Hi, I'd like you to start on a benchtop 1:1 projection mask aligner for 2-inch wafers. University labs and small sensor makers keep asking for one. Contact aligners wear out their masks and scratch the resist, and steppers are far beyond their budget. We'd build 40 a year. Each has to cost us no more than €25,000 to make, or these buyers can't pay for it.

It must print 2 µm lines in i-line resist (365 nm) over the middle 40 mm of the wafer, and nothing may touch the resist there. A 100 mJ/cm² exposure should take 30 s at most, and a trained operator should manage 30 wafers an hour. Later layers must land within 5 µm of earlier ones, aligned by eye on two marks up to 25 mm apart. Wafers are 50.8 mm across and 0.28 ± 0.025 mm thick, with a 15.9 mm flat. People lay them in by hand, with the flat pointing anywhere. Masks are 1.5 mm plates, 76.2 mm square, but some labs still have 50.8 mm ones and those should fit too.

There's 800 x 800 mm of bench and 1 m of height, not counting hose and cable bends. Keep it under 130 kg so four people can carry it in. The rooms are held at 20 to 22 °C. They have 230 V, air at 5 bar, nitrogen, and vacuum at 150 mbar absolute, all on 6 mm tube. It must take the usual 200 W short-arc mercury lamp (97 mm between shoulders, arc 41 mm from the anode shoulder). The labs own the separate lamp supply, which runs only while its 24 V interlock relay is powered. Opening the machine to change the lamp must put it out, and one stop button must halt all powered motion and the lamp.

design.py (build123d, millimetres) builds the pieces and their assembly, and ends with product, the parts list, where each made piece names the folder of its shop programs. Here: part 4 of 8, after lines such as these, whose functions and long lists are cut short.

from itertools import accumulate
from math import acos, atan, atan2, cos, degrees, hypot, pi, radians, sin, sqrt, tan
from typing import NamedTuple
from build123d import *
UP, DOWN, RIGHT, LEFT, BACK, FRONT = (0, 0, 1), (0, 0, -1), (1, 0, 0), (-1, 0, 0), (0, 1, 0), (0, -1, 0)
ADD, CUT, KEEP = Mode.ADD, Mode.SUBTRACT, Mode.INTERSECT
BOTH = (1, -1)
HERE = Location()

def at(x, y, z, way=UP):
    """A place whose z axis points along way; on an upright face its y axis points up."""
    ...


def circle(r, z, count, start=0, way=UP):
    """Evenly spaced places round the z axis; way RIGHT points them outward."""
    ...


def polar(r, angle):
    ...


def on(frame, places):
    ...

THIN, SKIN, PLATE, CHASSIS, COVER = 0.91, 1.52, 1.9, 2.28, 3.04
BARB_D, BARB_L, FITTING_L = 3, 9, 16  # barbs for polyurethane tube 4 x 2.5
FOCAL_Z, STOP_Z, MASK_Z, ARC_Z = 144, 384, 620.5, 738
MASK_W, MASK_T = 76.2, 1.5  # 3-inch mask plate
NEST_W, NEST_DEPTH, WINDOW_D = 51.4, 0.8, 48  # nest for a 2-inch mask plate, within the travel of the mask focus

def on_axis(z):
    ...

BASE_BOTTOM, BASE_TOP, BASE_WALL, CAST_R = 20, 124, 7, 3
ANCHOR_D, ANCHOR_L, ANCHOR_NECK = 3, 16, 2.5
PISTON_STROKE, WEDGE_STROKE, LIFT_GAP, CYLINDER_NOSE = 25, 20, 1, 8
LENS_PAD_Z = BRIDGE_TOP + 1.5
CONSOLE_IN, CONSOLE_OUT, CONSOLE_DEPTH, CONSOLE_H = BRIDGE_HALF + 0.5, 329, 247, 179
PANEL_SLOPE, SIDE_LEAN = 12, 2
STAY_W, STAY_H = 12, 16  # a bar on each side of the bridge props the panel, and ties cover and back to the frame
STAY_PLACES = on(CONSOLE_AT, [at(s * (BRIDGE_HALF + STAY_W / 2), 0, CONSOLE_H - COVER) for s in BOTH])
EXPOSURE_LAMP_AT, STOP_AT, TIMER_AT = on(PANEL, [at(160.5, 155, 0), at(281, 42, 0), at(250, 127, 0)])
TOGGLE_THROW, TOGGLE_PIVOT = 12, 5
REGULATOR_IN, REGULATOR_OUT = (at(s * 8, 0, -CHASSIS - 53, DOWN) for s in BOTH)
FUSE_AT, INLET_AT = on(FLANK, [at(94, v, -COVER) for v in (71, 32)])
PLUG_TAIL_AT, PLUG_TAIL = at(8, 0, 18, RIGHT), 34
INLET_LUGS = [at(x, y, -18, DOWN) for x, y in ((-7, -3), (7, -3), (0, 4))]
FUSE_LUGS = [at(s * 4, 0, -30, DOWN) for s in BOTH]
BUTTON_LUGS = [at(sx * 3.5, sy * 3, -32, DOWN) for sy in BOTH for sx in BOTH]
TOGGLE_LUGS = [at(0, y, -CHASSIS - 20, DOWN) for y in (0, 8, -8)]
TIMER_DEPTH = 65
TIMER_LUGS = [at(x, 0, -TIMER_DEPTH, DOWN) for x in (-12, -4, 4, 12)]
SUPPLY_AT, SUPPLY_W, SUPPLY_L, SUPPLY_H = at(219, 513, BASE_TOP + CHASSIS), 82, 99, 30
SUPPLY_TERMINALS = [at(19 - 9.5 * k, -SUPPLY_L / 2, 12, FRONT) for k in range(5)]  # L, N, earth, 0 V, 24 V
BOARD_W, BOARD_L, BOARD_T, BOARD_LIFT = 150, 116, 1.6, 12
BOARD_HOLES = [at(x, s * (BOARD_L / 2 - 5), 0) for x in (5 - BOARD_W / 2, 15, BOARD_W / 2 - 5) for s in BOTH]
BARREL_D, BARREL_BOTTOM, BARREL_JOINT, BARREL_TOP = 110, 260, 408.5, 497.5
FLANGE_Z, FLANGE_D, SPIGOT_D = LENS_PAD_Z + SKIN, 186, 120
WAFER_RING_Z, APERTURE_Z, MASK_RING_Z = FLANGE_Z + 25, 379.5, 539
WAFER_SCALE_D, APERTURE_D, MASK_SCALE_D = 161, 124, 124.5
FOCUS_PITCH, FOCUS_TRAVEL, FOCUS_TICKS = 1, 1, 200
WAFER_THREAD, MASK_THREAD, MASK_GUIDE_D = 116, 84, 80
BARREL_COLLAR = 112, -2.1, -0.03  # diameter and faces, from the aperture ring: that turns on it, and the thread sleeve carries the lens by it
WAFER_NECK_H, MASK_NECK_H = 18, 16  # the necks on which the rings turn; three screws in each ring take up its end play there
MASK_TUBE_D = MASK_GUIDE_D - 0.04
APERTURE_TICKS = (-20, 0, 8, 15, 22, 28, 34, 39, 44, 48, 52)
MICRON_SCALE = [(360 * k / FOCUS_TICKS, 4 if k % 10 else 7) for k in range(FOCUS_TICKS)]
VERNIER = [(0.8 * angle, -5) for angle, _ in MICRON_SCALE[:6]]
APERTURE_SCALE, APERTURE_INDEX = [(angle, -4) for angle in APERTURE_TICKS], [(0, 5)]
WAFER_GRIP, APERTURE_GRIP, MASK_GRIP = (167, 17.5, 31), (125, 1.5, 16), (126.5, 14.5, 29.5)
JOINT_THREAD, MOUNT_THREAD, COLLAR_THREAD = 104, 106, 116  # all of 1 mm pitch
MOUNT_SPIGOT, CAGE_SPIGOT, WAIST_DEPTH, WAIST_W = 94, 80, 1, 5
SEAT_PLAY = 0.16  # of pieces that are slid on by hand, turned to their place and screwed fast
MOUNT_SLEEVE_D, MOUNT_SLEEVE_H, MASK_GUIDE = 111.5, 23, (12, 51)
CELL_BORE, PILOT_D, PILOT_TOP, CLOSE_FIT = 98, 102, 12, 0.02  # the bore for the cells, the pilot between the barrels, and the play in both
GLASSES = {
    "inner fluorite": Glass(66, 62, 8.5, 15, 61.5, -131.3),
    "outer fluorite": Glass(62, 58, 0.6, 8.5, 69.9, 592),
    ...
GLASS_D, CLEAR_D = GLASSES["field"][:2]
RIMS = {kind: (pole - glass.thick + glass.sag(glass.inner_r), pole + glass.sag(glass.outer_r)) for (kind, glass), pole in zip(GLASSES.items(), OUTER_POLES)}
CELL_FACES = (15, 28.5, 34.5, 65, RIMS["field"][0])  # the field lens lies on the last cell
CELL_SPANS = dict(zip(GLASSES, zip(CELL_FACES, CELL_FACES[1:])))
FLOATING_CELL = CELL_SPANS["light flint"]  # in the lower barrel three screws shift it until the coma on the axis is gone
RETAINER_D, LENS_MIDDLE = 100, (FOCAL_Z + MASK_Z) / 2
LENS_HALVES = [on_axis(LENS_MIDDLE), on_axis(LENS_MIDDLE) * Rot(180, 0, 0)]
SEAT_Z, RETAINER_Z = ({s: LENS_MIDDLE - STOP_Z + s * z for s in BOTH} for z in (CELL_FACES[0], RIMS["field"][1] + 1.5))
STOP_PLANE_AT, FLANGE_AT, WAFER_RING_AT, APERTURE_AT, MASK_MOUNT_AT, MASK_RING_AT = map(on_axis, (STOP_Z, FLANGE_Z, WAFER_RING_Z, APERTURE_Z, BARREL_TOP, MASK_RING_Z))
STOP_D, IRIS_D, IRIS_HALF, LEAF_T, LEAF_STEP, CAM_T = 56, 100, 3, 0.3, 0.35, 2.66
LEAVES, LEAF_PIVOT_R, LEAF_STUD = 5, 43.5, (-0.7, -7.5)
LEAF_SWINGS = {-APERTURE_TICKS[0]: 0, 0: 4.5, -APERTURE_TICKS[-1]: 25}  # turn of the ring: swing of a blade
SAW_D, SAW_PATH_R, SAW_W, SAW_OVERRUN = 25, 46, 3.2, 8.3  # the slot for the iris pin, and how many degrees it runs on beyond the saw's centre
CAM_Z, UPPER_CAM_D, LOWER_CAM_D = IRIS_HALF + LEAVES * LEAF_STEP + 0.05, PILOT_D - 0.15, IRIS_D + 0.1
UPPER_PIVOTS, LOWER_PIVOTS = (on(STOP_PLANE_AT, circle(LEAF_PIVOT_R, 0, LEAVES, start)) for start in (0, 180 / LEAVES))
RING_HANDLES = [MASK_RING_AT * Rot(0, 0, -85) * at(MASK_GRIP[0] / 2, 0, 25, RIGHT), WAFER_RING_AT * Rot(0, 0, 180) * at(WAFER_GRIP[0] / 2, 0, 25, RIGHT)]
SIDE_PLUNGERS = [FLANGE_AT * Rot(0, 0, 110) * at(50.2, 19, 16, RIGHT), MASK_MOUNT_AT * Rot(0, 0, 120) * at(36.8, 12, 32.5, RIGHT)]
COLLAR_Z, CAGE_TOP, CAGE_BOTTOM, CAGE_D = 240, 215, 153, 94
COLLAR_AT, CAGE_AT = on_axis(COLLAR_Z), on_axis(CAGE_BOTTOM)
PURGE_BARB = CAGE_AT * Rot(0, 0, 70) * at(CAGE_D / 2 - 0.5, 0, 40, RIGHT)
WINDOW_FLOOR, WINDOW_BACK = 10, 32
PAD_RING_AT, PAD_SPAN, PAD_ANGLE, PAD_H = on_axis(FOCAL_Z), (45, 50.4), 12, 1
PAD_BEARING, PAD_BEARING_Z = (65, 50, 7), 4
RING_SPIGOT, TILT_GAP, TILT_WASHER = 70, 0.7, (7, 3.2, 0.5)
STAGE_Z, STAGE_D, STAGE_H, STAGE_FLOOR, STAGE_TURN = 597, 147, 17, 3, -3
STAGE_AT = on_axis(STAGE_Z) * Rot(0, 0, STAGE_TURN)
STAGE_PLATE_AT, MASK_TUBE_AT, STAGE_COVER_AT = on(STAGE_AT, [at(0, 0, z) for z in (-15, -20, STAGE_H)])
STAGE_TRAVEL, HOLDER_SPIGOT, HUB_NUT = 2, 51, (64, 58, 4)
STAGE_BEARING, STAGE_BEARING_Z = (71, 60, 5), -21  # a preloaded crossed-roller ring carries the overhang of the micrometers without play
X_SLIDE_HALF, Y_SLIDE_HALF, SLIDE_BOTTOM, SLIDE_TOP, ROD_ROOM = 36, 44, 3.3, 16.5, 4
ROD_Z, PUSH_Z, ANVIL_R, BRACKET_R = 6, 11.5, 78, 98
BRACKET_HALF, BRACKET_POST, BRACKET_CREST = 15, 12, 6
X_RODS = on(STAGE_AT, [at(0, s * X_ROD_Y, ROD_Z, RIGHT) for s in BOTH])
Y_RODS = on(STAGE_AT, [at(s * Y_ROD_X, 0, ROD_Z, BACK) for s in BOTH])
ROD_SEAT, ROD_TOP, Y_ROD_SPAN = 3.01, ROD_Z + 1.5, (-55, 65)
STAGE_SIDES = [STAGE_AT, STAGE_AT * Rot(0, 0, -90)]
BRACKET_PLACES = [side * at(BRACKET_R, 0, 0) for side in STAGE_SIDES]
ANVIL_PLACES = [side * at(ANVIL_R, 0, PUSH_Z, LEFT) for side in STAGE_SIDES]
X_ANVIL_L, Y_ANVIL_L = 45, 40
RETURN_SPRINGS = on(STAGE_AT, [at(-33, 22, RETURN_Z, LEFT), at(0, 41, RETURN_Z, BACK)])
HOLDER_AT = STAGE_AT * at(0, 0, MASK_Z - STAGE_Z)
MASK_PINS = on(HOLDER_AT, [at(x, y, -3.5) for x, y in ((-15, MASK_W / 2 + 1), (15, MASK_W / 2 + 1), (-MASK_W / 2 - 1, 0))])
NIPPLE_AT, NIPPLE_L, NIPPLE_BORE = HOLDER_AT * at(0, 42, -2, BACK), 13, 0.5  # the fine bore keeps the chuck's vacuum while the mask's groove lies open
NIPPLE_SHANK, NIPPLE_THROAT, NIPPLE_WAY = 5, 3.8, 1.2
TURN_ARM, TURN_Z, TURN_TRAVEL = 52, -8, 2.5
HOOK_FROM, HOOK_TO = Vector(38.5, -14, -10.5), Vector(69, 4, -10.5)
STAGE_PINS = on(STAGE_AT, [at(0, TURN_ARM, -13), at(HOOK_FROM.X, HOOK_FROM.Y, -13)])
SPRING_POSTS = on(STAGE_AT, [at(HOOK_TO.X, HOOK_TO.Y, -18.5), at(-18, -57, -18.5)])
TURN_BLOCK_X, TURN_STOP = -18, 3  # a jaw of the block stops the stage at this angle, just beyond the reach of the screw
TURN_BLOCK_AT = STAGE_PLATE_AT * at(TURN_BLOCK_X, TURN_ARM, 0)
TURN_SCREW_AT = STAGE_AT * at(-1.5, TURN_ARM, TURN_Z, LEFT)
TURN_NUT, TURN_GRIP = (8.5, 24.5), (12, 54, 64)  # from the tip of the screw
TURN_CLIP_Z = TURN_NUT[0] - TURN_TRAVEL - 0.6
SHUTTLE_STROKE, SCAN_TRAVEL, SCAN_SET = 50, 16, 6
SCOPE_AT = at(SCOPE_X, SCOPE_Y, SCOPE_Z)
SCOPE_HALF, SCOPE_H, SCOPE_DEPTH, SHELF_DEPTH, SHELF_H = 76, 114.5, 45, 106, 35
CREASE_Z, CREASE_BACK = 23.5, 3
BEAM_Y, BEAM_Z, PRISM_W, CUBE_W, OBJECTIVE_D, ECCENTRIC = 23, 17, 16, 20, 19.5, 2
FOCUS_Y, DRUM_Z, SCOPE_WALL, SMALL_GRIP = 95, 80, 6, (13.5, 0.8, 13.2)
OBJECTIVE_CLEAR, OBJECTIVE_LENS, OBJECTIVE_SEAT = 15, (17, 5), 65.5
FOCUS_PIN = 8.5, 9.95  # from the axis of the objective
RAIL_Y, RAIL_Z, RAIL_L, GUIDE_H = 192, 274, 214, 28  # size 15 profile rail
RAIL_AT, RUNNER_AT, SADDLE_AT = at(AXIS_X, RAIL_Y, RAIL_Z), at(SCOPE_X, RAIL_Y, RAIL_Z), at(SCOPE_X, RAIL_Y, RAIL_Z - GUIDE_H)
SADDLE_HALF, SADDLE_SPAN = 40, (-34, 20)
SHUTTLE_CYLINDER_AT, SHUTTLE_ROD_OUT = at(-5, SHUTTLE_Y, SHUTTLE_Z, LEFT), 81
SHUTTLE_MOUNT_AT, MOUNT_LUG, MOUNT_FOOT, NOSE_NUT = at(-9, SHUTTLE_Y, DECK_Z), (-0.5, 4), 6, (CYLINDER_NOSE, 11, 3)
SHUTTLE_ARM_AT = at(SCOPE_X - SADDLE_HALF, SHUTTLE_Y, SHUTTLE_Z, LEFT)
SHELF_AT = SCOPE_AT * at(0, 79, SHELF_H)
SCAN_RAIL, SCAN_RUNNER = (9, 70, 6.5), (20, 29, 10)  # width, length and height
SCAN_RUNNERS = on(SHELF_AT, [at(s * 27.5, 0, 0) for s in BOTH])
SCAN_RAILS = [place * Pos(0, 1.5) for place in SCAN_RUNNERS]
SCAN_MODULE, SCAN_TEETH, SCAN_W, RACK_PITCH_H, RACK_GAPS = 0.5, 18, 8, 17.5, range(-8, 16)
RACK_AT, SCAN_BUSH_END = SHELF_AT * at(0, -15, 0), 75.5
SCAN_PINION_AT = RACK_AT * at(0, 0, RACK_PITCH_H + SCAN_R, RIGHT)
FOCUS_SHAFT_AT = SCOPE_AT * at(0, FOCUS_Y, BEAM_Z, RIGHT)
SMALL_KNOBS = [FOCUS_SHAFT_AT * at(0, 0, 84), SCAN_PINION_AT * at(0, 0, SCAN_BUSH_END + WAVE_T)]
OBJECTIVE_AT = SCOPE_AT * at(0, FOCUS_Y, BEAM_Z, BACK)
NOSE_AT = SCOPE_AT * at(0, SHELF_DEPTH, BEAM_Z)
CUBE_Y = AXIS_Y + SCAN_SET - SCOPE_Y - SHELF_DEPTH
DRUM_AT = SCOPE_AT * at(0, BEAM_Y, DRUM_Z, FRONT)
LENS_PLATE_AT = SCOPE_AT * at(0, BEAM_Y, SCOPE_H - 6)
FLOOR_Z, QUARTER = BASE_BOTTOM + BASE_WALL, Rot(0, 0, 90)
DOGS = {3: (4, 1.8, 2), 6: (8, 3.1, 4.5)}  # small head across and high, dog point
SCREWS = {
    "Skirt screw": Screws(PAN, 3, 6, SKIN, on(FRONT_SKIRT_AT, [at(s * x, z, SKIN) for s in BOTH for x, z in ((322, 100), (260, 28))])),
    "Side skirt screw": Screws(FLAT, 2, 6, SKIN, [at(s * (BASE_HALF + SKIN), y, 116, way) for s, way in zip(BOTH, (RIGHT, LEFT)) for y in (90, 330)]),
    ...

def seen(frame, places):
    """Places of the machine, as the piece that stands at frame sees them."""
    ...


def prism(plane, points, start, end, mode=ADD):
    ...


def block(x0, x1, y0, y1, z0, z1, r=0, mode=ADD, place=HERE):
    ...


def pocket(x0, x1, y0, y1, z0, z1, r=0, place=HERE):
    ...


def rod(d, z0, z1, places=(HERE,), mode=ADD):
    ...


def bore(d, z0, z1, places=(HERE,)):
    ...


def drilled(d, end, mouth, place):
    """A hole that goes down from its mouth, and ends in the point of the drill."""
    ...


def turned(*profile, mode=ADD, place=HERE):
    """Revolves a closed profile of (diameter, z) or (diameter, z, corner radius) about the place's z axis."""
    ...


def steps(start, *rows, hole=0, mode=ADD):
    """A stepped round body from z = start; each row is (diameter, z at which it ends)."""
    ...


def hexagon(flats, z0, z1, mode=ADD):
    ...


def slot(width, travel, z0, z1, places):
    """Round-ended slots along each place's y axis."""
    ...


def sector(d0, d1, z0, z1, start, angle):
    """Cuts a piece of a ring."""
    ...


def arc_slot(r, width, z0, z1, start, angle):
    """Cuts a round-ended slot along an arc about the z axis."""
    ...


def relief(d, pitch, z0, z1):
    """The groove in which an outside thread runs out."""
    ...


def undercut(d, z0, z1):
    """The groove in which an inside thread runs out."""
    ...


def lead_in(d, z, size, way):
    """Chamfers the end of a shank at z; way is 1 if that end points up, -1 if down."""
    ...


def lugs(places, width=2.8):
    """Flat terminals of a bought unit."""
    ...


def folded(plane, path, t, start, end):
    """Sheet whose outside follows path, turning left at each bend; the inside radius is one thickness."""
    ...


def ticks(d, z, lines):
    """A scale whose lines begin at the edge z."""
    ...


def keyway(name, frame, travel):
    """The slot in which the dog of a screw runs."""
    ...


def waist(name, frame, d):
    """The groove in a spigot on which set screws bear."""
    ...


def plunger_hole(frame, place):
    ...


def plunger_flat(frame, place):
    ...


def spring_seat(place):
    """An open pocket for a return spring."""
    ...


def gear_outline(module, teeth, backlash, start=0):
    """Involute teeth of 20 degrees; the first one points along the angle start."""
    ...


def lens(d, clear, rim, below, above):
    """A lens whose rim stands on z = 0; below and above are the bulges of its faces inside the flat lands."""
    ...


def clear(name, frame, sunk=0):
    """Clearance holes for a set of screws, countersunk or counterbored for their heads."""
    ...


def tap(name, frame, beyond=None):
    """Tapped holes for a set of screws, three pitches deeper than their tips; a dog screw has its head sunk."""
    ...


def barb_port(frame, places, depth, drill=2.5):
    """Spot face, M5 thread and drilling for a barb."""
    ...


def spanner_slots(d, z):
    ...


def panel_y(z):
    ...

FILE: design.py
def make_power_supply():
    with BuildPart() as piece:
        block(-SUPPLY_W / 2, SUPPLY_W / 2, 14 - SUPPLY_L / 2, SUPPLY_L / 2, 0, SUPPLY_H, 1)
        block(-SUPPLY_W / 2, SUPPLY_W / 2, -SUPPLY_L / 2, 0, 0, 5, 1)
        block(-25, 25, -SUPPLY_L / 2, 0, 5, 19)
        bore(6.5, 0, 4, [place * at(0, 3, -6, BACK) for place in SUPPLY_TERMINALS])
        with Locations((0, 7, SUPPLY_H)):
            with GridLocations(8, 0, 9, 1):
                Box(3, 64, 2, mode=CUT)
        tap("Supply screw", SUPPLY_AT)
    return piece.part


def make_console_stay():
    """Its slanted end lies against the back of the panel."""
    back, behind = CONSOLE_DEPTH - CHASSIS, CHASSIS / cos(radians(PANEL_SLOPE))
    with BuildPart() as piece:
        prism(Plane.YZ, [(back, -STAY_H), (back, 0), *[(panel_y(CONSOLE_H - COVER + z) + behind, z) for z in (0, -STAY_H)]], -STAY_W / 2, STAY_W / 2)
        clear("Stay screw", STAY_PLACES[0])
        tap("Stay top screw", STAY_PLACES[0])
        tap("Stay back screw", STAY_PLACES[0])
    return piece.part


def make_relay_board():
    with BuildPart() as piece:
        block(-BOARD_W / 2, BOARD_W / 2, -BOARD_L / 2, BOARD_L / 2, 0, BOARD_T)
        bore(3.2, 0, BOARD_T, BOARD_HOLES)
    return piece.part


def make_timer():
    """Motor timer, 0 to 60 s over 300 degrees, in a cushion-shaped bezel."""
    corner, crown, height = 40, 44, 12
    with BuildPart() as piece:
        with BuildSketch() as bezel:
            with BuildLine():
                for turn in range(0, 360, 90):
                    ThreePointArc(polar(corner * sqrt(2), turn - 45), polar(crown, turn), polar(corner * sqrt(2), turn + 45))
            make_face()
            fillet(bezel.vertices(), 5)
        extrude(amount=height)
        fillet(piece.edges().group_by(Axis.Z)[-1], 2.5)
        steps(height, (74, height - 0.8), (65, height - 1.6), mode=CUT)
        for step, length in ((5, 2.5), (25, 5)):
            with Locations(*[Rot(0, 0, angle) * Pos(0, 31.5 - length / 2, height - 1.6) for angle in range(-150, 151, step)]):
                Box(0.6, length, 0.8, mode=CUT)
        rod(5, height - 2, height - 0.6, [at(0, -23, 0)])
        pocket(-2.6, 2.6, -0.4, 0.4, height - 1.3, height, place=at(0, -23, 0) * Rot(0, 0, 45))
        with BuildSketch(Plane.XY.offset(height)):  # the seam of the clear cover
            offset(bezel.sketch, -3, mode=ADD)
            offset(bezel.sketch, -3.6, mode=CUT)
        extrude(amount=-0.6, mode=CUT)
        rod(58, -TIMER_DEPTH, 0)
        bore(6.05, 0, height)
        tap("Timer screw", TIMER_AT)
        lugs(TIMER_LUGS)
    return piece.part


def make_timer_knob():
    with BuildPart() as piece:
        turned((0, 0), (6, 0), (6, 12), (29, 12), (27, 26, 3), (0, 27))
        bore(6, 14, 28, circle(16, 0, 12))
        prism(Plane.XY, [polar(13, 88), polar(30, 102), polar(13, 116)], 12, 13)
    return piece.part


def make_indicator_body():
    """Oblong bezel with two barriers on an M16 barrel, for the exposure lamp and the stop button."""
    with BuildPart() as piece:
        block(-18, 18, -12, 12, 0, 2.5, 1)
        for s in BOTH:
            prism(Plane.YZ, [(-12, 2.5), (12, 2.5), (9, 7), (-9, 7)], s * 16 - 1.5, s * 16 + 1.5)
        steps(-32, (14, -12), (16, 0))
        pocket(-12.6, 12.6, -9.6, 9.6, 0.5, 3)
        bore(8.1, -12, 1)
        lugs(BUTTON_LUGS)
    return piece.part


def make_indicator_cap():
    with BuildPart() as piece:
        block(-12.5, 12.5, -9.5, 9.5, 2.5, 7, 1)
        chamfer(piece.edges().group_by(Axis.Z)[-1], 0.6)
        rod(8, -10, 2.5)
    return piece.part


def make_panel_nut(d):
    with BuildPart() as piece:
        turned((d, 0), (d + 4.5, 0), (d + 4.5, 2.2), (d + 3, 3), (d, 3))
    return piece.part


def make_toggle_body():
    with BuildPart() as piece:
        block(-8, 8, -14, 14, -CHASSIS - 20, -CHASSIS, 1)
        rod(12, -CHASSIS, 7)
        turned((0, 1), (6.1, 1), (6.1, TOGGLE_PIVOT), (8, 7), (0, 7), mode=CUT)
        lugs(TOGGLE_LUGS)
    return piece.part


def make_toggle_lever():
    with BuildPart() as piece:
        Sphere(3)
        turned((0, 1), (3.4, 1), (5.5, 16, 2.4), (0, 16))
    return piece.part


def make_regulator():
    with BuildPart() as piece:
        block(-15, 15, -15, 15, -CHASSIS - 45, -CHASSIS - 22, 3)
        steps(-CHASSIS - 22, (28, -CHASSIS), (16, 8))
        rod(BARB_D, -8, 0, [REGULATOR_IN, REGULATOR_OUT])
        bore(8, -15, 8)
    return piece.part


def make_regulator_knob():
    """Adjusting stem with its lock nut and six-lobed grip."""
    with BuildPart() as piece:
        with BuildSketch(Plane.XY.offset(26)) as star:
            Circle(18)
            with PolarLocations(20.5, 6):
                Circle(6, mode=CUT)
            fillet([v for v in star.vertices() if abs(v.Y) > 1], 2.5)
        extrude(amount=10)
        steps(-10, (8, 21), (18, 26))
        hexagon(13, 12.5, 17.5)
        bore(22, 35.4, 36)
    return piece.part


def make_fuse_holder():
    """Voltage selector with the mains fuse under its cap."""
    with BuildPart() as piece:
        turned((0, -30), (14, -30), (14, -10), (16, -10), (16, 0), (32, 0), (32, 4), (29, 4), (29, 12, 2), (0, 12))
        bore(4, 5, 12, circle(15.5, 0, 10))
        pocket(-0.8, 0.8, -7, 7, 10.5, 12)
        lugs(FUSE_LUGS, 4.8)
    return piece.part


def make_mains_inlet():
    """IEC 60320 C14."""
    with BuildPart() as piece:
        prism(Plane.XY, [(-27, 0, 4), (-14, -11.5, 3), (14, -11.5, 3), (27, 0, 4), (14, 11.5, 3), (-14, 11.5, 3)], 0, 3)
        block(-13.7, 13.7, -9.7, 9.7, -18, 0, 2)
        pocket(-12, 12, -8, 8, -14, 3, 2)
        clear("Inlet screw", INLET_AT)
        lugs(INLET_LUGS, 4.8)
    return piece.part


def make_mains_plug():
    """Angled IEC 60320 C13."""
    with BuildPart() as piece:
        block(-12, 12, -9, 9, 3, 26, 3)
        fillet(piece.edges().group_by(Axis.Z)[-1], 2.5)
        block(-12, 12, -8, 8, -14, 3, 2)
        turned((0, 0), (15, 0), (10, PLUG_TAIL), (0, PLUG_TAIL), place=PLUG_TAIL_AT)
    return piece.part


# ---------------------------------------------------------------- projection lens

def make_lens_shim():
    with BuildPart() as piece:
        steps(0, (FLANGE_D + 2, SKIN), hole=SPIGOT_D + 1)
        clear("Flange screw", on_axis(LENS_PAD_Z))
    return piece.part

def make_lens_flange():
    """Guides the barrel; the wafer focus ring turns on its neck, and the cage hangs from its spigot."""
    end, seat = COLLAR_Z - FLANGE_Z, WAFER_RING_Z - FLANGE_Z
    with BuildPart() as piece:
        steps(end, (COLLAR_THREAD, end + 9), (SPIGOT_D - 0.15, 0), (FLANGE_D, 8), (WAFER_SCALE_D, seat), (139.85, seat + 11.4), (136, seat + 13.6), (139.85, seat + WAFER_NECK_H))
        fillet(piece.edges().filter_by(GeomType.CIRCLE).group_by(SortBy.RADIUS)[-1].sort_by(Axis.Z)[-1], 3)
        steps(end, (100, end + 12), (BARREL_D, seat), (120, seat + WAFER_NECK_H), mode=CUT)
        lead_in(COLLAR_THREAD, end, 0.7, -1)
        relief(COLLAR_THREAD, 1, end + 7, end + 9)
        ticks(WAFER_SCALE_D, seat, VERNIER)
        tap("Flange screw", FLANGE_AT)
        tap("Barrel key", FLANGE_AT)
        plunger_hole(FLANGE_AT, SIDE_PLUNGERS[0])
    return piece.part


def focus_ring(scale_d, grip, neck, depth, thread):
    """A scale below a knurled grip; inside, the bearing on the neck and the focusing thread."""
    d, start, end = grip
    turned((neck, 0), (scale_d, 0), (scale_d, start - 1), (d, start), (d, end), (d - 2, end + 1), (thread, end + 1), (thread, depth), (neck, depth))
    ticks(scale_d, 0, MICRON_SCALE)


def make_wafer_focus_ring():
    with BuildPart() as piece:
        focus_ring(WAFER_SCALE_D, WAFER_GRIP, 140, WAFER_NECK_H + 0.5, WAFER_THREAD)
        tap("Drag screw", WAFER_RING_AT)
        tap("Wafer ring screw", WAFER_RING_AT)
        bore(3, -8, 1, seen(WAFER_RING_AT, RING_HANDLES[1]))
    return piece.part


def make_thread_sleeve():
    """Carries the focusing thread. It is cemented on the empty barrel, pressed against the collar, which sets its height and squares it."""
    collar, shoulder, _ = BARREL_COLLAR
    with BuildPart() as piece:
        steps(-26, (WAFER_THREAD, -0.2), hole=BARREL_D + 0.02)
        bore(collar + 0.3, shoulder, 0)
        lead_in(WAFER_THREAD, -26, 0.7, -1)
    return piece.part


def element_bore(way, end):
    """The seat, the bore and the retainer thread of one half of the lens."""
    steps(SEAT_Z[way], (CELL_BORE, RETAINER_Z[way]), (RETAINER_D, end), mode=CUT)
    undercut(RETAINER_D, RETAINER_Z[way] - 2 * way, RETAINER_Z[way])


def iris_slot():
    """The angle at which the saw enters the lower barrel, and how far it goes round."""
    return 90 - APERTURE_TICKS[-1] + SAW_OVERRUN, APERTURE_TICKS[-1] - APERTURE_TICKS[0] - 2 * SAW_OVERRUN


def make_lower_barrel():
    """The origin of both barrels is the centre of the stop."""
    bottom, joint = BARREL_BOTTOM - STOP_Z, BARREL_JOINT - STOP_Z
    with BuildPart() as piece:
        rod(BARREL_D - 0.04, bottom, joint)
        rod(*BARREL_COLLAR, seen(STOP_PLANE_AT, APERTURE_AT))
        lead_in(BARREL_D, bottom, 1, -1)
        element_bore(-1, bottom)
        bore(CELL_BORE + 0.3, FLOATING_CELL[0] - 0.5, FLOATING_CELL[1] + 0.5, seen(STOP_PLANE_AT, LENS_HALVES[1]))
        steps(SEAT_Z[-1], (72, -10), (IRIS_D - 3, -CAM_Z - CAM_T), (IRIS_D, CAM_Z), (PILOT_D, PILOT_TOP), (JOINT_THREAD, joint), mode=CUT)
        undercut(JOINT_THREAD, PILOT_TOP, PILOT_TOP + 2)
        arc_slot(SAW_PATH_R, SAW_D, -SAW_W / 2, SAW_W / 2, *iris_slot())
        keyway("Barrel key", STOP_PLANE_AT, 2 * FOCUS_TRAVEL)
        plunger_flat(STOP_PLANE_AT, SIDE_PLUNGERS[0])
        tap("Centring screw", STOP_PLANE_AT)
        tap("Iris cam screw", STOP_PLANE_AT)
    return piece.part


def make_upper_barrel():
    joint, top, pilot, nose = BARREL_JOINT - STOP_Z, BARREL_TOP - STOP_Z, PILOT_D - CLOSE_FIT, CAM_Z + CAM_T + 0.2
    with BuildPart() as piece:
        turned((72, 10), (IRIS_D - 3, 10), (IRIS_D - 3, nose), (pilot, nose), (pilot, PILOT_TOP + 0.8), (JOINT_THREAD, PILOT_TOP + 2),
               (JOINT_THREAD, joint), (BARREL_D, joint), (BARREL_D, top - 0.4), (BARREL_D - 0.8, top), (MOUNT_THREAD, top), (MOUNT_THREAD, top + 9), (72, top + 9))
        lead_in(pilot, nose, 0.4, -1)
        lead_in(MOUNT_THREAD, top + 9, 0.7, 1)
        relief(MOUNT_THREAD, 1, top, top + 2)
        relief(JOINT_THREAD, 1, joint - 2, joint)
        element_bore(1, top + 9)
    return piece.part


def make_aperture_index():
    """It is turned to the aperture scale once the barrels are screwed together."""
    with BuildPart() as piece:
        turned((BARREL_D + SEAT_PLAY, 0), (APERTURE_D, 0), (APERTURE_D, 6), (APERTURE_D - 4, 8), (BARREL_D + SEAT_PLAY, 8))
        ticks(APERTURE_D, 0, APERTURE_INDEX)
        tap("Aperture index screw", on_axis(BARREL_JOINT))
    return piece.part


def make_glass(kind):
    glass, (start, end) = GLASSES[kind], RIMS[kind]
    with BuildPart() as piece:
        lens(glass.d, glass.clear, end - start, glass.sag(glass.inner_r), -glass.sag(glass.outer_r))
    return piece.part


def make_lens_cell(kind):
    """Its lens is centred on the seat and cemented; its length sets the air gap to the next lens."""
    glass, (start, end) = GLASSES[kind], CELL_SPANS[kind]
    length, rim = end - start, RIMS[kind][1] - start
    with BuildPart() as piece:
        steps(0, (GLASS_D, length), hole=glass.clear)
        lead_in(GLASS_D, 0, 0.5, -1)
        bore(glass.d + 0.1, RIMS[kind][0] - start, length)
        if end == CELL_FACES[-1]:
            steps(rim + 1, (72, rim + 10), (84, length - 7), (CLEAR_D, length), mode=CUT)  # steps that catch stray light
    return piece.part


def make_retainer(thread, opening, height):
    """A threaded ring that holds a lens in its cell."""
    with BuildPart() as piece:
        steps(0, (thread, height), hole=opening)
        lead_in(thread, 0, 0.5, -1)
        spanner_slots(thread, height)
    return piece.part


def make_aperture_ring():
    height, (d, start, end) = BARREL_JOINT - APERTURE_Z - 0.06, APERTURE_GRIP
    with BuildPart() as piece:
        turned((BARREL_D + 0.04, 0), (d - 3, 0), (d, start), (d, end), (APERTURE_D, end + 1), (APERTURE_D, height), (BARREL_D + 0.04, height))
        ticks(APERTURE_D, height, APERTURE_SCALE)
        tap("Iris pin", APERTURE_AT)
    return piece.part


def make_iris_ring():
    with BuildPart() as piece:
        steps(-IRIS_HALF, (IRIS_D - 0.1, IRIS_HALF), hole=STOP_D)
        bore(2.05, -14.5, 0, seen(STOP_PLANE_AT, SCREWS["Iris pin"].places))
        bore(2.03, -IRIS_HALF, IRIS_HALF, seen(STOP_PLANE_AT, UPPER_PIVOTS + LOWER_PIVOTS))
    return piece.part


def make_iris_blade():
    """The origin is its pivot; at full aperture its inner edge lies on the rim of the stop."""
    with BuildPart() as piece:
        with BuildSketch():
            with Locations((-LEAF_PIVOT_R, 0)):
                SlotArc(Edge.make_circle(STOP_D / 2 + 6.5, start_angle=0, end_angle=130), 13)
            with Locations((-2, -3.5)):
                RectangleRounded(8, 13, 2.5)
            with Locations((0, 0), LEAF_STUD):
                Circle(1, mode=CUT)
        extrude(amount=LEAF_T / 2, both=True)
    return piece.part


def make_iris_cam(d):
    path = [(Rot(0, 0, turn) * Pos(LEAF_PIVOT_R, 0) * Rot(0, 0, swing) * Pos(*LEAF_STUD)).position for turn, swing in LEAF_SWINGS.items()]
    with BuildPart() as piece:
        with BuildSketch():
            Circle(d / 2)
            with PolarLocations(0, LEAVES):
                SlotArc(Edge.make_three_point_arc(*path), 2.1, mode=CUT)
            Circle(STOP_D / 2 + 4, mode=CUT)
        extrude(amount=CAM_T)
    return piece.part


def make_mount_sleeve():
    with BuildPart() as piece:
        rod(MOUNT_SLEEVE_D, 0, MOUNT_SLEEVE_H)
        steps(0, (MOUNT_THREAD, 11), (MOUNT_SPIGOT, MOUNT_SLEEVE_H), mode=CUT)
        undercut(MOUNT_THREAD, 9, 11)
        tap("Mount set screw", MASK_MOUNT_AT)
    return piece.part


def make_mask_mount():
    seat, (start, end) = MASK_RING_Z - BARREL_TOP, MASK_GUIDE
    with BuildPart() as piece:
        steps(start, (MOUNT_SPIGOT - SEAT_PLAY, MOUNT_SLEEVE_H), (MASK_SCALE_D, seat), (107.85, seat + 10.4), (104, seat + 12.6), (107.85, seat + MASK_NECK_H))
        steps(start, (MASK_GUIDE_D, end), (90, seat + MASK_NECK_H), mode=CUT)
        waist("Mount set screw", MASK_MOUNT_AT, MOUNT_SPIGOT)
        ticks(MASK_SCALE_D, seat, VERNIER)
        tap("Mask tube key", MASK_MOUNT_AT)
        plunger_hole(MASK_MOUNT_AT, SIDE_PLUNGERS[1])
    return piece.part


def make_mask_focus_ring():
    with BuildPart() as piece:
        focus_ring(MASK_SCALE_D, MASK_GRIP, 108, MASK_NECK_H + 0.5, MASK_THREAD)
        tap("Drag screw", MASK_RING_AT)
        tap("Mask ring screw", MASK_RING_AT)
        bore(3, -8, 1, seen(MASK_RING_AT, RING_HANDLES[0]))
    return piece.part


def make_ring_handle():
    with BuildPart() as piece:
        turned((0, -6), (2.2, -6), (3, -5.6), (3, 0), (5, 0), (5, 6), (7.5, 8), (7.5, 14, 3), (0, 14))
        relief(3, 0.5, -1.1, 0)
    return piece.part


def make_mask_tube(guide=MASK_TUBE_D):
    """The origin is the face that carries the stage plate; the outer ring of the stage's bearing is clamped between the two."""
    foot, recess = -67, STAGE_BEARING[0] + 0.1
    with BuildPart() as piece:
        turned((68, foot), (guide, foot), (guide, -27), (MASK_THREAD, -25), (MASK_THREAD, -6), (112, -6), (112, -5), (92, 0), (recess, 0), (recess, -1), (68, -1))
        lead_in(guide, foot, 0.7, -1)
        relief(MASK_THREAD, FOCUS_PITCH, -8, -6)
        keyway("Mask tube key", MASK_TUBE_AT, 2 * FOCUS_TRAVEL)
        plunger_flat(MASK_TUBE_AT, SIDE_PLUNGERS[1])
        tap("Stage plate screw", MASK_TUBE_AT)
    return piece.part


def make_cage_collar():
    bottom = CAGE_TOP - COLLAR_Z
    with BuildPart() as piece:
        turned((CAGE_SPIGOT, bottom), (90, bottom), (90, -12), (122, -3), (122, 8), (COLLAR_THREAD, 8), (COLLAR_THREAD, 0), (CAGE_SPIGOT, 0))
        undercut(COLLAR_THREAD, 0, 2)
        pocket(-12, 12, -7, 5, 0, 3, place=seen(COLLAR_AT, SCREWS["Cage set screw"].places)[0])
        tap("Cage set screw", COLLAR_AT)
    return piece.part


def make_reference_cage():
    """Holds the focal plane under the lens; its open front lets the microscope in."""
    top, spigot = CAGE_TOP - CAGE_BOTTOM, CAGE_SPIGOT - 0.05
    with BuildPart() as piece:
        turned((RING_SPIGOT, 0), (88, 0), (CAGE_D, 8), (CAGE_D, top), (spigot, top), (spigot, top + 11), (RING_SPIGOT, top + 11))
        lead_in(spigot, top + 11, 0.7, 1)
        waist("Cage set screw", CAGE_AT, CAGE_SPIGOT)
        prism(Plane.YZ, [(-60, WINDOW_FLOOR), (WINDOW_BACK, WINDOW_FLOOR, 3), (WINDOW_BACK, top - 7, 3), (-60, top - 7)], -60, 60, CUT)
        barb_port(CAGE_AT, PURGE_BARB, 14)  # nitrogen over the wafer
        clear("Tilt screw", CAGE_AT)
    return piece.part


def make_reference_ring():
    face, (outside, _, width) = FOCAL_Z - CAGE_BOTTOM, PAD_BEARING
    with BuildPart() as piece:
        steps(face + 0.5, (84, -TILT_GAP), (RING_SPIGOT - 0.06, 5))
        steps(face, (72, face + 2.5), (outside + 0.02, face + PAD_BEARING_Z + width), (61, 5), mode=CUT)
        lead_in(RING_SPIGOT - 0.06, 5, 0.7, 1)
        tap("Tilt screw", CAGE_AT, beyond=3)
    return piece.part


def make_pad_ring():
    (inside, outside), (_, journal, width) = PAD_SPAN, PAD_BEARING
    with BuildPart() as piece:
        steps(0, (outside, 2.5), (64, 3.5), (54, PAD_BEARING_Z), (journal - 0.03, PAD_BEARING_Z + width), hole=inside)
        bore(inside + 1.6, 2, PAD_BEARING_Z + width)  # room for the cone of light
        for k in range(3):
            sector(inside - 1, outside + 1, 0, PAD_H, 90 + 120 * k + PAD_ANGLE / 2, 120 - PAD_ANGLE)
    return piece.part


# ---------------------------------------------------------------- mask stage

def make_stage_plate():
    with BuildPart() as piece:
        with BuildSketch() as plan:
            Circle(63.5)
            with Locations((HOOK_TO.X - 10, HOOK_TO.Y)):
                RectangleRounded(30, 14, 4)
            fillet([corner for corner in plan.vertices() if abs(hypot(corner.X, corner.Y) - 63.5) < 0.01], 5)
        extrude(amount=-5)
        steps(-5, (STAGE_BEARING[0], -1), (68, 0), mode=CUT)
        bore(2.98, -3, 5, seen(STAGE_PLATE_AT, SPRING_POSTS))
        clear("Stage plate screw", STAGE_PLATE_AT)
        clear("Turn block screw", STAGE_PLATE_AT)
    return piece.part


def make_stage_hub():
    """Its nut clamps the inner ring of the bearing against the shoulder."""
    (_, journal, width), (_, thread, nut), seat = STAGE_BEARING, HUB_NUT, STAGE_BEARING_Z
    with BuildPart() as piece:
        steps(seat - nut - 0.5, (thread, seat + 0.3), (journal - 0.01, seat + width), (64, -14.7), (71, -9), (68.5, -6), (71, 0), hole=54)
        lead_in(thread, seat - nut - 0.5, 0.5, -1)
        relief(thread, 0.75, seat - 0.9, seat + 0.3)
        tap("Stage screw", STAGE_AT, beyond=1.6)
    return piece.part


def make_ring_nut(outside, thread, height):
    with BuildPart() as piece:
        steps(0, (outside, height), hole=thread)
        spanner_slots(outside, height)
    return piece.part


def make_stage_housing():
    with BuildPart() as piece:
        steps(0, (STAGE_D, STAGE_H), hole=56)
        pocket(-51, 51, -Y_SLIDE_HALF - STAGE_TRAVEL, Y_SLIDE_HALF + STAGE_TRAVEL, STAGE_FLOOR, STAGE_H, 12)
        for side in seen(STAGE_AT, STAGE_SIDES):
            pocket(40, 80, -9, 9, STAGE_FLOOR, STAGE_H, place=side)
        bore(ROD_SEAT, *Y_ROD_SPAN, seen(STAGE_AT, Y_RODS))
        spring_seat(seen(STAGE_AT, RETURN_SPRINGS)[1])
        bore(2.98, 0, 16, seen(STAGE_AT, STAGE_PINS))
        clear("Stage screw", STAGE_AT)
        clear("Bracket screw", STAGE_AT)
        tap("Stage cover screw", STAGE_AT)
        tap("Rod screw", STAGE_AT)
    return piece.part


def rod_bearings(rods, free):
    """A slide bears on each rod at its two ends only; between them a slot from below frees the rod and holds grease."""
    places = seen(STAGE_AT, rods)
    bore(3.03, -60, 60, places)
    slot(ROD_ROOM, free, -ROD_Z, ROD_ROOM / 2, [Location(Plane(place.position, x_dir=Vector(way(place)).cross(Vector(UP)), z_dir=UP)) for place in places])


def make_y_slide():
    inner = X_SLIDE_HALF + STAGE_TRAVEL
    x_anvil, y_anvil = seen(STAGE_AT, ANVIL_PLACES)
    with BuildPart() as piece:
        block(-50, 50, -Y_SLIDE_HALF, Y_SLIDE_HALF, SLIDE_BOTTOM, SLIDE_TOP, 12)
        pocket(-inner, inner, -X_SLIDE_HALF - 0.5, X_SLIDE_HALF + 0.5, 0, STAGE_H, 3.5)
        rod_bearings(Y_RODS, 52)
        bore(ROD_SEAT, -60, 60, seen(STAGE_AT, X_RODS))
        tap("Rod screw", STAGE_AT)
        bore(4.6, 0, X_ANVIL_L, [x_anvil])
        bore(3.98, 0, Y_ANVIL_L, [y_anvil])
        for place in seen(STAGE_AT, RETURN_SPRINGS):
            spring_seat(place)
    return piece.part


def make_x_slide():
    with BuildPart() as piece:
        block(-X_SLIDE_HALF, X_SLIDE_HALF, -X_SLIDE_HALF, X_SLIDE_HALF, SLIDE_BOTTOM, SLIDE_TOP, 4)
        bore(HOLDER_SPIGOT, 0, STAGE_H)
        tap("Holder screw", STAGE_AT)
        rod_bearings(X_RODS, 40)
        bore(3.98, 0, X_ANVIL_L, seen(STAGE_AT, ANVIL_PLACES[0]))
        spring_seat(seen(STAGE_AT, RETURN_SPRINGS)[0])
    return piece.part


def make_guide_rod(length):
    with BuildPart() as piece:
        rod(3, -length / 2, length / 2)
        chamfer(piece.edges().filter_by(GeomType.CIRCLE), 0.3)
    return piece.part


def make_stage_cover():
    """Its two forked ears tie the tops of the micrometer brackets to the housing."""
    with BuildPart() as piece:
        steps(0, (STAGE_D, CHASSIS), hole=70)
        for side in seen(STAGE_AT, STAGE_SIDES):
            block(60, BRACKET_R, -BRACKET_HALF, BRACKET_HALF, 0, CHASSIS, 1, place=side)
            pocket(BRACKET_R - BRACKET_POST - 2.5, BRACKET_R + 5, -BRACKET_CREST - 0.3, BRACKET_CREST + 0.3, 0, CHASSIS, 1.5, side)
        clear("Stage cover screw", STAGE_COVER_AT)
    return piece.part


def make_mask_holder():
    """Lapped face with a vacuum groove and three pins for a 3-inch mask plate; a 2-inch plate lies in the nest."""
    seat, nest, groove = STAGE_Z + SLIDE_TOP - MASK_Z, NEST_W / 2, (60, 66)
    with BuildPart() as piece:
        steps(seat - 2, (HOLDER_SPIGOT - SEAT_PLAY, seat), (63, -4), (94, 0), hole=WINDOW_D)
        with BuildSketch():
            RectangleRounded(groove[1], groove[1], 8)
            RectangleRounded(groove[0], groove[0], 5, mode=CUT)
        extrude(amount=-2, mode=CUT)
        pocket(-nest, nest, -nest, nest, -NEST_DEPTH, 0)
        bore(4, -NEST_DEPTH, 0, circle(nest * sqrt(2) - 1.5, 0, 4, 45))
        drilled(2.05, -10.5, NIPPLE_L, *seen(HOLDER_AT, NIPPLE_AT))
        bore(1.98, -1, 4, seen(HOLDER_AT, MASK_PINS))
        clear("Holder screw", HOLDER_AT)
    return piece.part


def make_mask_nipple():
    """A shank that is cemented into the holder, and a spigot over which the tube of 2.5 bore is stretched."""
    with BuildPart() as piece:
        turned((0, 0), (2, 0), (2, NIPPLE_SHANK), (BARB_D, NIPPLE_SHANK), (BARB_D, NIPPLE_L - 2), (2.3, NIPPLE_L), (0, NIPPLE_L))
        drilled(NIPPLE_WAY, NIPPLE_THROAT, NIPPLE_L, HERE)
        bore(NIPPLE_BORE, 0, NIPPLE_THROAT)
    return piece.part


def make_mask():
    with BuildPart() as piece:
        block(-MASK_W / 2, MASK_W / 2, -MASK_W / 2, MASK_W / 2, 0, MASK_T)
    return piece.part


def make_micrometer_bracket():
    """Takes the 12 mm stem of a micrometer head. Its tongue under the housing and the cover's ear on its shoulders make a closed frame."""
    with BuildPart() as piece:
        prism(Plane.XZ, [(-44, -7), (0, -7), (0, PUSH_Z + 8), (-BRACKET_POST, PUSH_Z + 8), (-BRACKET_POST, 0, 5), (-44, 0)], -BRACKET_HALF, BRACKET_HALF)
        for s in BOTH:
            pocket(-BRACKET_POST, 0, s * BRACKET_CREST, s * BRACKET_HALF, STAGE_H, PUSH_Z + 8)
        bore(12, -13, 0, [at(0, 0, PUSH_Z, RIGHT)])
        tap("Bracket screw", BRACKET_PLACES[0], beyond=2)
        tap("Stage cover screw", BRACKET_PLACES[0])
        tap("Stem set screw", BRACKET_PLACES[0])
    return piece.part


def make_micrometer_body():
    """Digital head: stem, sleeve, spindle lock and the hanging case, with battery and data covers on its back."""
    back = at(10, 0, 0, RIGHT)
    with BuildPart() as piece:
        prism(Plane.YZ, [(-8, 11, 2), (-8, 46, 2), (-34, 46, 4), (-47, 17, 4), (-47, 11, 2)], -9, 10)
        chamfer(piece.faces().filter_by(Axis.X).edges(), 1)
        turned((0, -14), (12, -14), (12, 0), (18, 0, 2), (18, 21), (23, 23), (23, 45, 1.5), (13, 45), (13, 66), (0, 66))
        block(-8, 8, -9.5, 0, 12, 44)
        rod(17, 0, 1, [back * at(-31, 22, 0)])
        rod(12, 0, 1, [back * at(-15.5, 21, 0)])
        pocket(-29, -11, 33, 45, -0.8, 0, place=back)
        rod(10, -4, 2, [at(-10, 0, 18, LEFT)])
        block(-8, -2, -24, -18, 46, 49, 1)
        bore(6.35, -14, 66)
    return piece.part


def make_micrometer_display():
    """Front cover of the head, with its window and two keys."""
    face = at(-11, 0, 0, LEFT)
    with BuildPart() as piece:
        prism(Plane.YZ, [(-12, 12, 1), (-12, 45, 1), (-33, 45, 3), (-45.5, 16, 3), (-45.5, 12, 1)], -11, -9)
        pocket(16, 26, 16, 41, -1.5, 0, 1, face)
        rod(4.5, 0, 1.5, on(face, [at(33, z, 0) for z in (17, 25)]))
    return piece.part


def make_micrometer_thimble():
    with BuildPart() as piece:
        tip = ANVIL_R - BRACKET_R
        turned((0, tip), (6.35, tip), (6.35, 70), (13.2, 70), (13.2, 48), (14.5, 48), (16.5, 62), (16.5, 79), (19, 79), (19, 102, 1.5), (9, 102), (9, 107, 1.5), (0, 107))
    return piece.part


def make_turn_block():
    """A yoke round the stage's pin: one side carries the screw, and the other catches the pin when a push on a micrometer lifts it off the screw."""
    jaw = TURN_ARM * sin(radians(TURN_STOP)) + ANCHOR_D / 2 - TURN_BLOCK_X
    with BuildPart() as piece:
        prism(Plane.XY, [(-8, -13, 1), (28, -13, 1), (28, 5, 1), (jaw, 5, 1), (jaw, -7, 3.3), (8, -7, 3.3), (8, 5, 1), (-8, 5, 1)], 0, 13)
        bore(4, 0, 30, seen(TURN_BLOCK_AT, TURN_SCREW_AT))
        tap("Turn block screw", TURN_BLOCK_AT, beyond=1.6)
    return piece.part


def make_turn_screw():
    """Its shoulder and a clip behind its tip end its travel."""
    (d, start, end), shoulder = TURN_GRIP, TURN_NUT[1] + TURN_TRAVEL
    with BuildPart() as piece:
        turned((0, 0), (3, 0), (4, 0.5), (4, shoulder), (8, shoulder), (8, start), (d, start), (d, end, 1), (0, end))
        steps(TURN_CLIP_Z - 0.1, (4.1, TURN_CLIP_Z + 0.6), hole=3.2, mode=CUT)
        relief(4, 0.5, shoulder - 1.1, shoulder)
    return piece.part


# ---------------------------------------------------------------- microscope

def make_rail():
    with BuildPart() as piece:
        half = [(7.5, 0), (7.5, -6), (6, -7.5), (6, -9.5), (7.5, -11), (7.5, -15)]
        prism(Plane.YZ, half + [(-y, z) for y, z in reversed(half)], -RAIL_L / 2, RAIL_L / 2)
        clear("Rail screw", RAIL_AT, sunk=6)
    return piece.part


def make_runner():
    with BuildPart() as piece:
        half = [(7.55, -15.05), (7.55, -10.95), (6.05, -9.45), (6.05, -7.55), (7.55, -6.05), (7.55, -4.5), (17, -4.5), (17, -GUIDE_H)]
        prism(Plane.YZ, half + [(-y, z) for y, z in reversed(half)], -30.5, 30.5)
        tap("Saddle screw", RUNNER_AT)
    return piece.part


def scan_rail_section(play=0):
    side, top = SCAN_RAIL[0] / 2 + play, SCAN_RAIL[2] + play
    half = [(side, 0), (side, 3.6), (side - 0.8, 4.4), (side, 5.2), (side, top)]
    return half + [(-x, z) for x, z in reversed(half)]


def make_scan_rail():
    with BuildPart() as piece:
        prism(Plane.XZ, scan_rail_section(), -SCAN_RAIL[1] / 2, SCAN_RAIL[1] / 2)
        clear("Scan rail screw", SCAN_RAILS[0], sunk=3.5)
    return piece.part


def make_scan_runner():
    width, length, height = SCAN_RUNNER
    with BuildPart() as piece:
        block(-width / 2, width / 2, -length / 2, length / 2, 2, height)
        prism(Plane.XZ, scan_rail_section(0.03), -length / 2, length / 2, CUT)
        tap("Scan runner screw", SCAN_RUNNERS[0])
    return piece.part


def make_saddle():
    """The screws that hold it under the shuttle's runner are reached between the two runners of the scan."""
    shelf = SHELF_AT.position.Z - SADDLE_AT.position.Z
    pinion = seen(SADDLE_AT, SCAN_PINION_AT)
    with BuildPart() as piece:
        block(-SADDLE_HALF, SADDLE_HALF, *SADDLE_SPAN, shelf + SCAN_RUNNER[2], 0, 2)
        pocket(-4, 4, -40, 30, shelf, shelf + RACK_PITCH_H + 1)
        bore(5, -SADDLE_HALF, 0, pinion)
        bore(12, -4.05, SADDLE_HALF, pinion)
        clear("Saddle screw", SADDLE_AT, sunk=22)
        clear("Scan runner screw", SADDLE_AT, sunk=20)
        tap("Shuttle arm screw", SADDLE_AT)
        tap("Scan stop screw", SADDLE_AT)
    return piece.part


def make_shuttle_arm():
    with BuildPart() as piece:
        prism(Plane.XY, [(-4.5, 5.5, 2), (-4.5, -54, 2), (18, -54, 2), (18, -40, 2), (6, -34, 5), (6, 5.5, 2)], 0, 6)
        bore(4, 0, 6)
        clear("Shuttle arm screw", SHUTTLE_ARM_AT)
    return piece.part


def make_shuttle_mount():
    """A nut holds the cylinder with its ports as set. Both screws go in from below, beside the rod, so that mount and cylinder come out together."""
    near, far = MOUNT_LUG
    with BuildPart() as piece:
        prism(Plane.XY, [(-38, -6.5), (far, -6.5), (far, 6.5), (near, 6.5, 7), (-14, 14.5), (-38, 14.5)], -MOUNT_FOOT, 0)
        block(near, far, -6.5, 6.5, -21, -MOUNT_FOOT)
        pocket(-38, far, -7, -4.2, -CAST_R, 0)
        bore(CYLINDER_NOSE + 0.4, -1, 9, seen(SHUTTLE_MOUNT_AT, SHUTTLE_CYLINDER_AT))
        clear("Shuttle mount screw", SHUTTLE_MOUNT_AT)
    return piece.part


def rack_blank():
    top, stop = RACK_PITCH_H + SCAN_MODULE, SCREWS["Scan stop screw"]
    with BuildPart() as blank:
        prism(Plane.YZ, [(-13.5, 0), (41, 0), (41, 3), (25, 3), (25, top), (-13.5, top)], -3.5, 3.5)
        slot(DOGS[3][2] + 0.2, 2 * SCAN_TRAVEL - 0.16, -stop.length - 0.4, 0, [Pos(0, SCAN_SET) * place * QUARTER for place in seen(RACK_AT, stop.places)])
        clear("Rack screw", RACK_AT)
    return blank.part


def make_scan_rack():
    pitch, flank = pi * SCAN_MODULE, tan(radians(20))
    gap = [(s * (pitch / 4 + 0.02 + rise * flank), RACK_PITCH_H + rise) for s, rise in ((-1, 0.6), (-1, -1.25 * SCAN_MODULE), (1, -1.25 * SCAN_MODULE), (1, 0.6))]
    with BuildPart() as piece:
        add(rack_blank())
        for k in RACK_GAPS:
            prism(Plane.YZ, [(y + k * pitch, z) for y, z in gap], -4, 4, CUT)
    return piece.part


def make_scan_pinion():
    with BuildPart() as piece:
        extrude(gear_outline(SCAN_MODULE, SCAN_TEETH, 0.04), SCAN_W)
        bore(5, 0, SCAN_W)
    return piece.part


def make_scan_shaft():
    """The pinion is pressed onto the seat at its origin."""
    with BuildPart() as piece:
        steps(-12, (4.97, -SCAN_W / 2), (5.03, SCAN_W / 2), (4.97, 85))
    return piece.part


def make_scan_bush():
    with BuildPart() as piece:
        steps(4.05, (10.6, SADDLE_HALF - 10), (12, SADDLE_HALF), (14, 66), (10, SCAN_BUSH_END))
        lead_in(12, SADDLE_HALF - 10, 0.7, -1)
        relief(12, 1, SADDLE_HALF - 2, SADDLE_HALF)
        turned((0, 4), (7, 4), (7, 56), (5, 56.6), (5, 76), (0, 76), mode=CUT)
    return piece.part


def make_small_knob():
    d, start, end = SMALL_GRIP
    with BuildPart() as piece:
        turned((5, 0), (12, 0), (d, start), (d, end), (12, 14), (7, 14), (7, 13.6), (0, 13.6), (0, 11.5), (5, 10))
        tap("Small knob screw", SMALL_KNOBS[0])
    return piece.part

def make_microscope_body():
    front, wall, side, pad = at(0, 0, 0, FRONT), SCOPE_WALL, SCOPE_HALF - 7, -PRISM_W / 2
    shaft = seen(SCOPE_AT, FOCUS_SHAFT_AT)
    with BuildPart() as piece:
        prism(Plane.YZ, [(SKIN + CREASE_BACK + 0.1, 0), (93, 0), (93, 5), (SHELF_DEPTH, 5), (SHELF_DEPTH, SHELF_H), (SCOPE_DEPTH, SHELF_H),
                         (SCOPE_DEPTH, SCOPE_H), (SKIN, SCOPE_H), (SKIN, CREASE_Z + 0.5)], -SCOPE_HALF, SCOPE_HALF)
        # Rooms and light path
        pocket(-side, side, wall, SCOPE_H - wall, wall - SCOPE_DEPTH, 0, 8.5, front)
        prism(Plane.XZ, [(-30, 1), (-30, wall), (-16, wall, 3.3), (-16, BEAM_Z + 10), (pad, BEAM_Z + 10), (pad, wall, 3.3), (0, wall), (0, 1)], wall - SCOPE_DEPTH, 10 - BEAM_Y)
        for s in BOTH:
            pocket(s * 20, s * side, wall, SHELF_H - wall, -82, 0, 8.5, front)
        bore(OBJECTIVE_CLEAR + 0.5, -FOCUS_Y + BEAM_Y + 10, 0, seen(SCOPE_AT, OBJECTIVE_AT))
        bore(OBJECTIVE_D, -12, 12, seen(SCOPE_AT, OBJECTIVE_AT))
        bore(18, 0, wall, seen(SCOPE_AT, LENS_PLATE_AT))
        bore(8, 0, SCOPE_HALF, shaft)
        bore(10, SCOPE_HALF - 8, SCOPE_HALF, shaft)
        bore(6, BEAM_Y - SCOPE_DEPTH, 0, seen(SCOPE_AT, DRUM_AT))
        clear("Lens plate screw", SCOPE_AT)
        clear("Neck screw", SCOPE_AT)
        for name in ("Front cover screw", "Scan rail screw", "Rack screw", "Nose screw"):
            tap(name, SCOPE_AT)
    return piece.part


def make_front_cover():
    with BuildPart() as piece:
        folded(Plane.YZ, [(0, SCOPE_H), (0, CREASE_Z), (CREASE_BACK, 0)], SKIN, -SCOPE_HALF, SCOPE_HALF)
        bore(5.2, 0, BEAM_Y + 1, seen(SCOPE_AT, DRUM_AT))
        clear("Front cover screw", SCOPE_AT)
    return piece.part


def make_nose():
    """Carries the objective and the splitter cube into the cage."""
    sight = [at(0, 0, 0, BACK)]
    with BuildPart() as piece:
        prism(Plane.XY, [(-28, 0), (28, 0), (28, 6), (16, 6, 3), (16, CUBE_Y + 15, 3), (-16, CUBE_Y + 15, 3), (-16, 6, 3), (-28, 6)], -12, 13)
        bore(OBJECTIVE_D, 0, CUBE_Y, sight)
        pocket(-12.5, 12.5, CUBE_Y - 12.5, CUBE_Y + 12.5, -CUBE_W / 2, 13, 4)
        bore(17, -12, 0, [at(0, CUBE_Y, 0)])
        clear("Nose screw", NOSE_AT)
    return piece.part


def make_splitter_cube():
    half, opening = CUBE_W / 2, 17
    with BuildPart() as piece:
        block(-half, half, -half, half, -half, half)
        bore(opening, -half, half)
        bore(OBJECTIVE_CLEAR, 0, half, [at(0, 0, 0, FRONT)])
        block(-half + 1, half - 1, -half - 3, half + 3, -0.1, 0.1, place=Rot(-45, 0, 0))
    return piece.part


def make_objective_tube():
    """The origin is the middle of the groove for the focusing pin."""
    end = OBJECTIVE_SEAT + OBJECTIVE_LENS[1] + 0.5
    with BuildPart() as piece:
        steps(-7, (OBJECTIVE_D - 0.04, -1.53), (2 * FOCUS_PIN[0] - 0.2, 1.53), (OBJECTIVE_D - 0.04, end))
        steps(-7, (OBJECTIVE_CLEAR, OBJECTIVE_SEAT), (OBJECTIVE_LENS[0] + 0.05, end), mode=CUT)
    return piece.part


def make_objective_lens():
    d, rim = OBJECTIVE_LENS
    with BuildPart() as piece:
        lens(d, OBJECTIVE_CLEAR, rim, 0.7, 0.2)
    return piece.part


def focus_shaft_blank(start):
    with BuildPart() as blank:
        steps(start, (7.94, SCOPE_HALF - 6.05), (4.97, 93))
    return blank.part


def make_focus_shaft():
    with BuildPart() as piece:
        add(focus_shaft_blank(FOCUS_PIN[1]))
        rod(3, *FOCUS_PIN, [at(0, ECCENTRIC, 0)])
    return piece.part


def make_focus_bush():
    with BuildPart() as piece:
        turned((5, -6), (10, -6), (10, 0), (16, 0), (16, 1.5), (9, 3), (9, 7.5), (5, 7.5))
        lead_in(10, -6, 0.5, -1)
        relief(10, 0.75, -1.2, 0)
    return piece.part


def make_filter_drum():
    """Two cross bores: one clear, one with the green viewing filter."""
    with BuildPart() as piece:
        steps(-20, (5.96, -15.5), (12, -11), (28, 11), (10, BEAM_Y - SKIN), (4.97, BEAM_Y + 9.5))
        bore(OBJECTIVE_CLEAR, -15, 15, [at(0, 0, 0, BACK), at(0, 0, 0, RIGHT)])
        bore(17.1, 9, 15, [at(0, 0, 0, RIGHT)])
    return piece.part
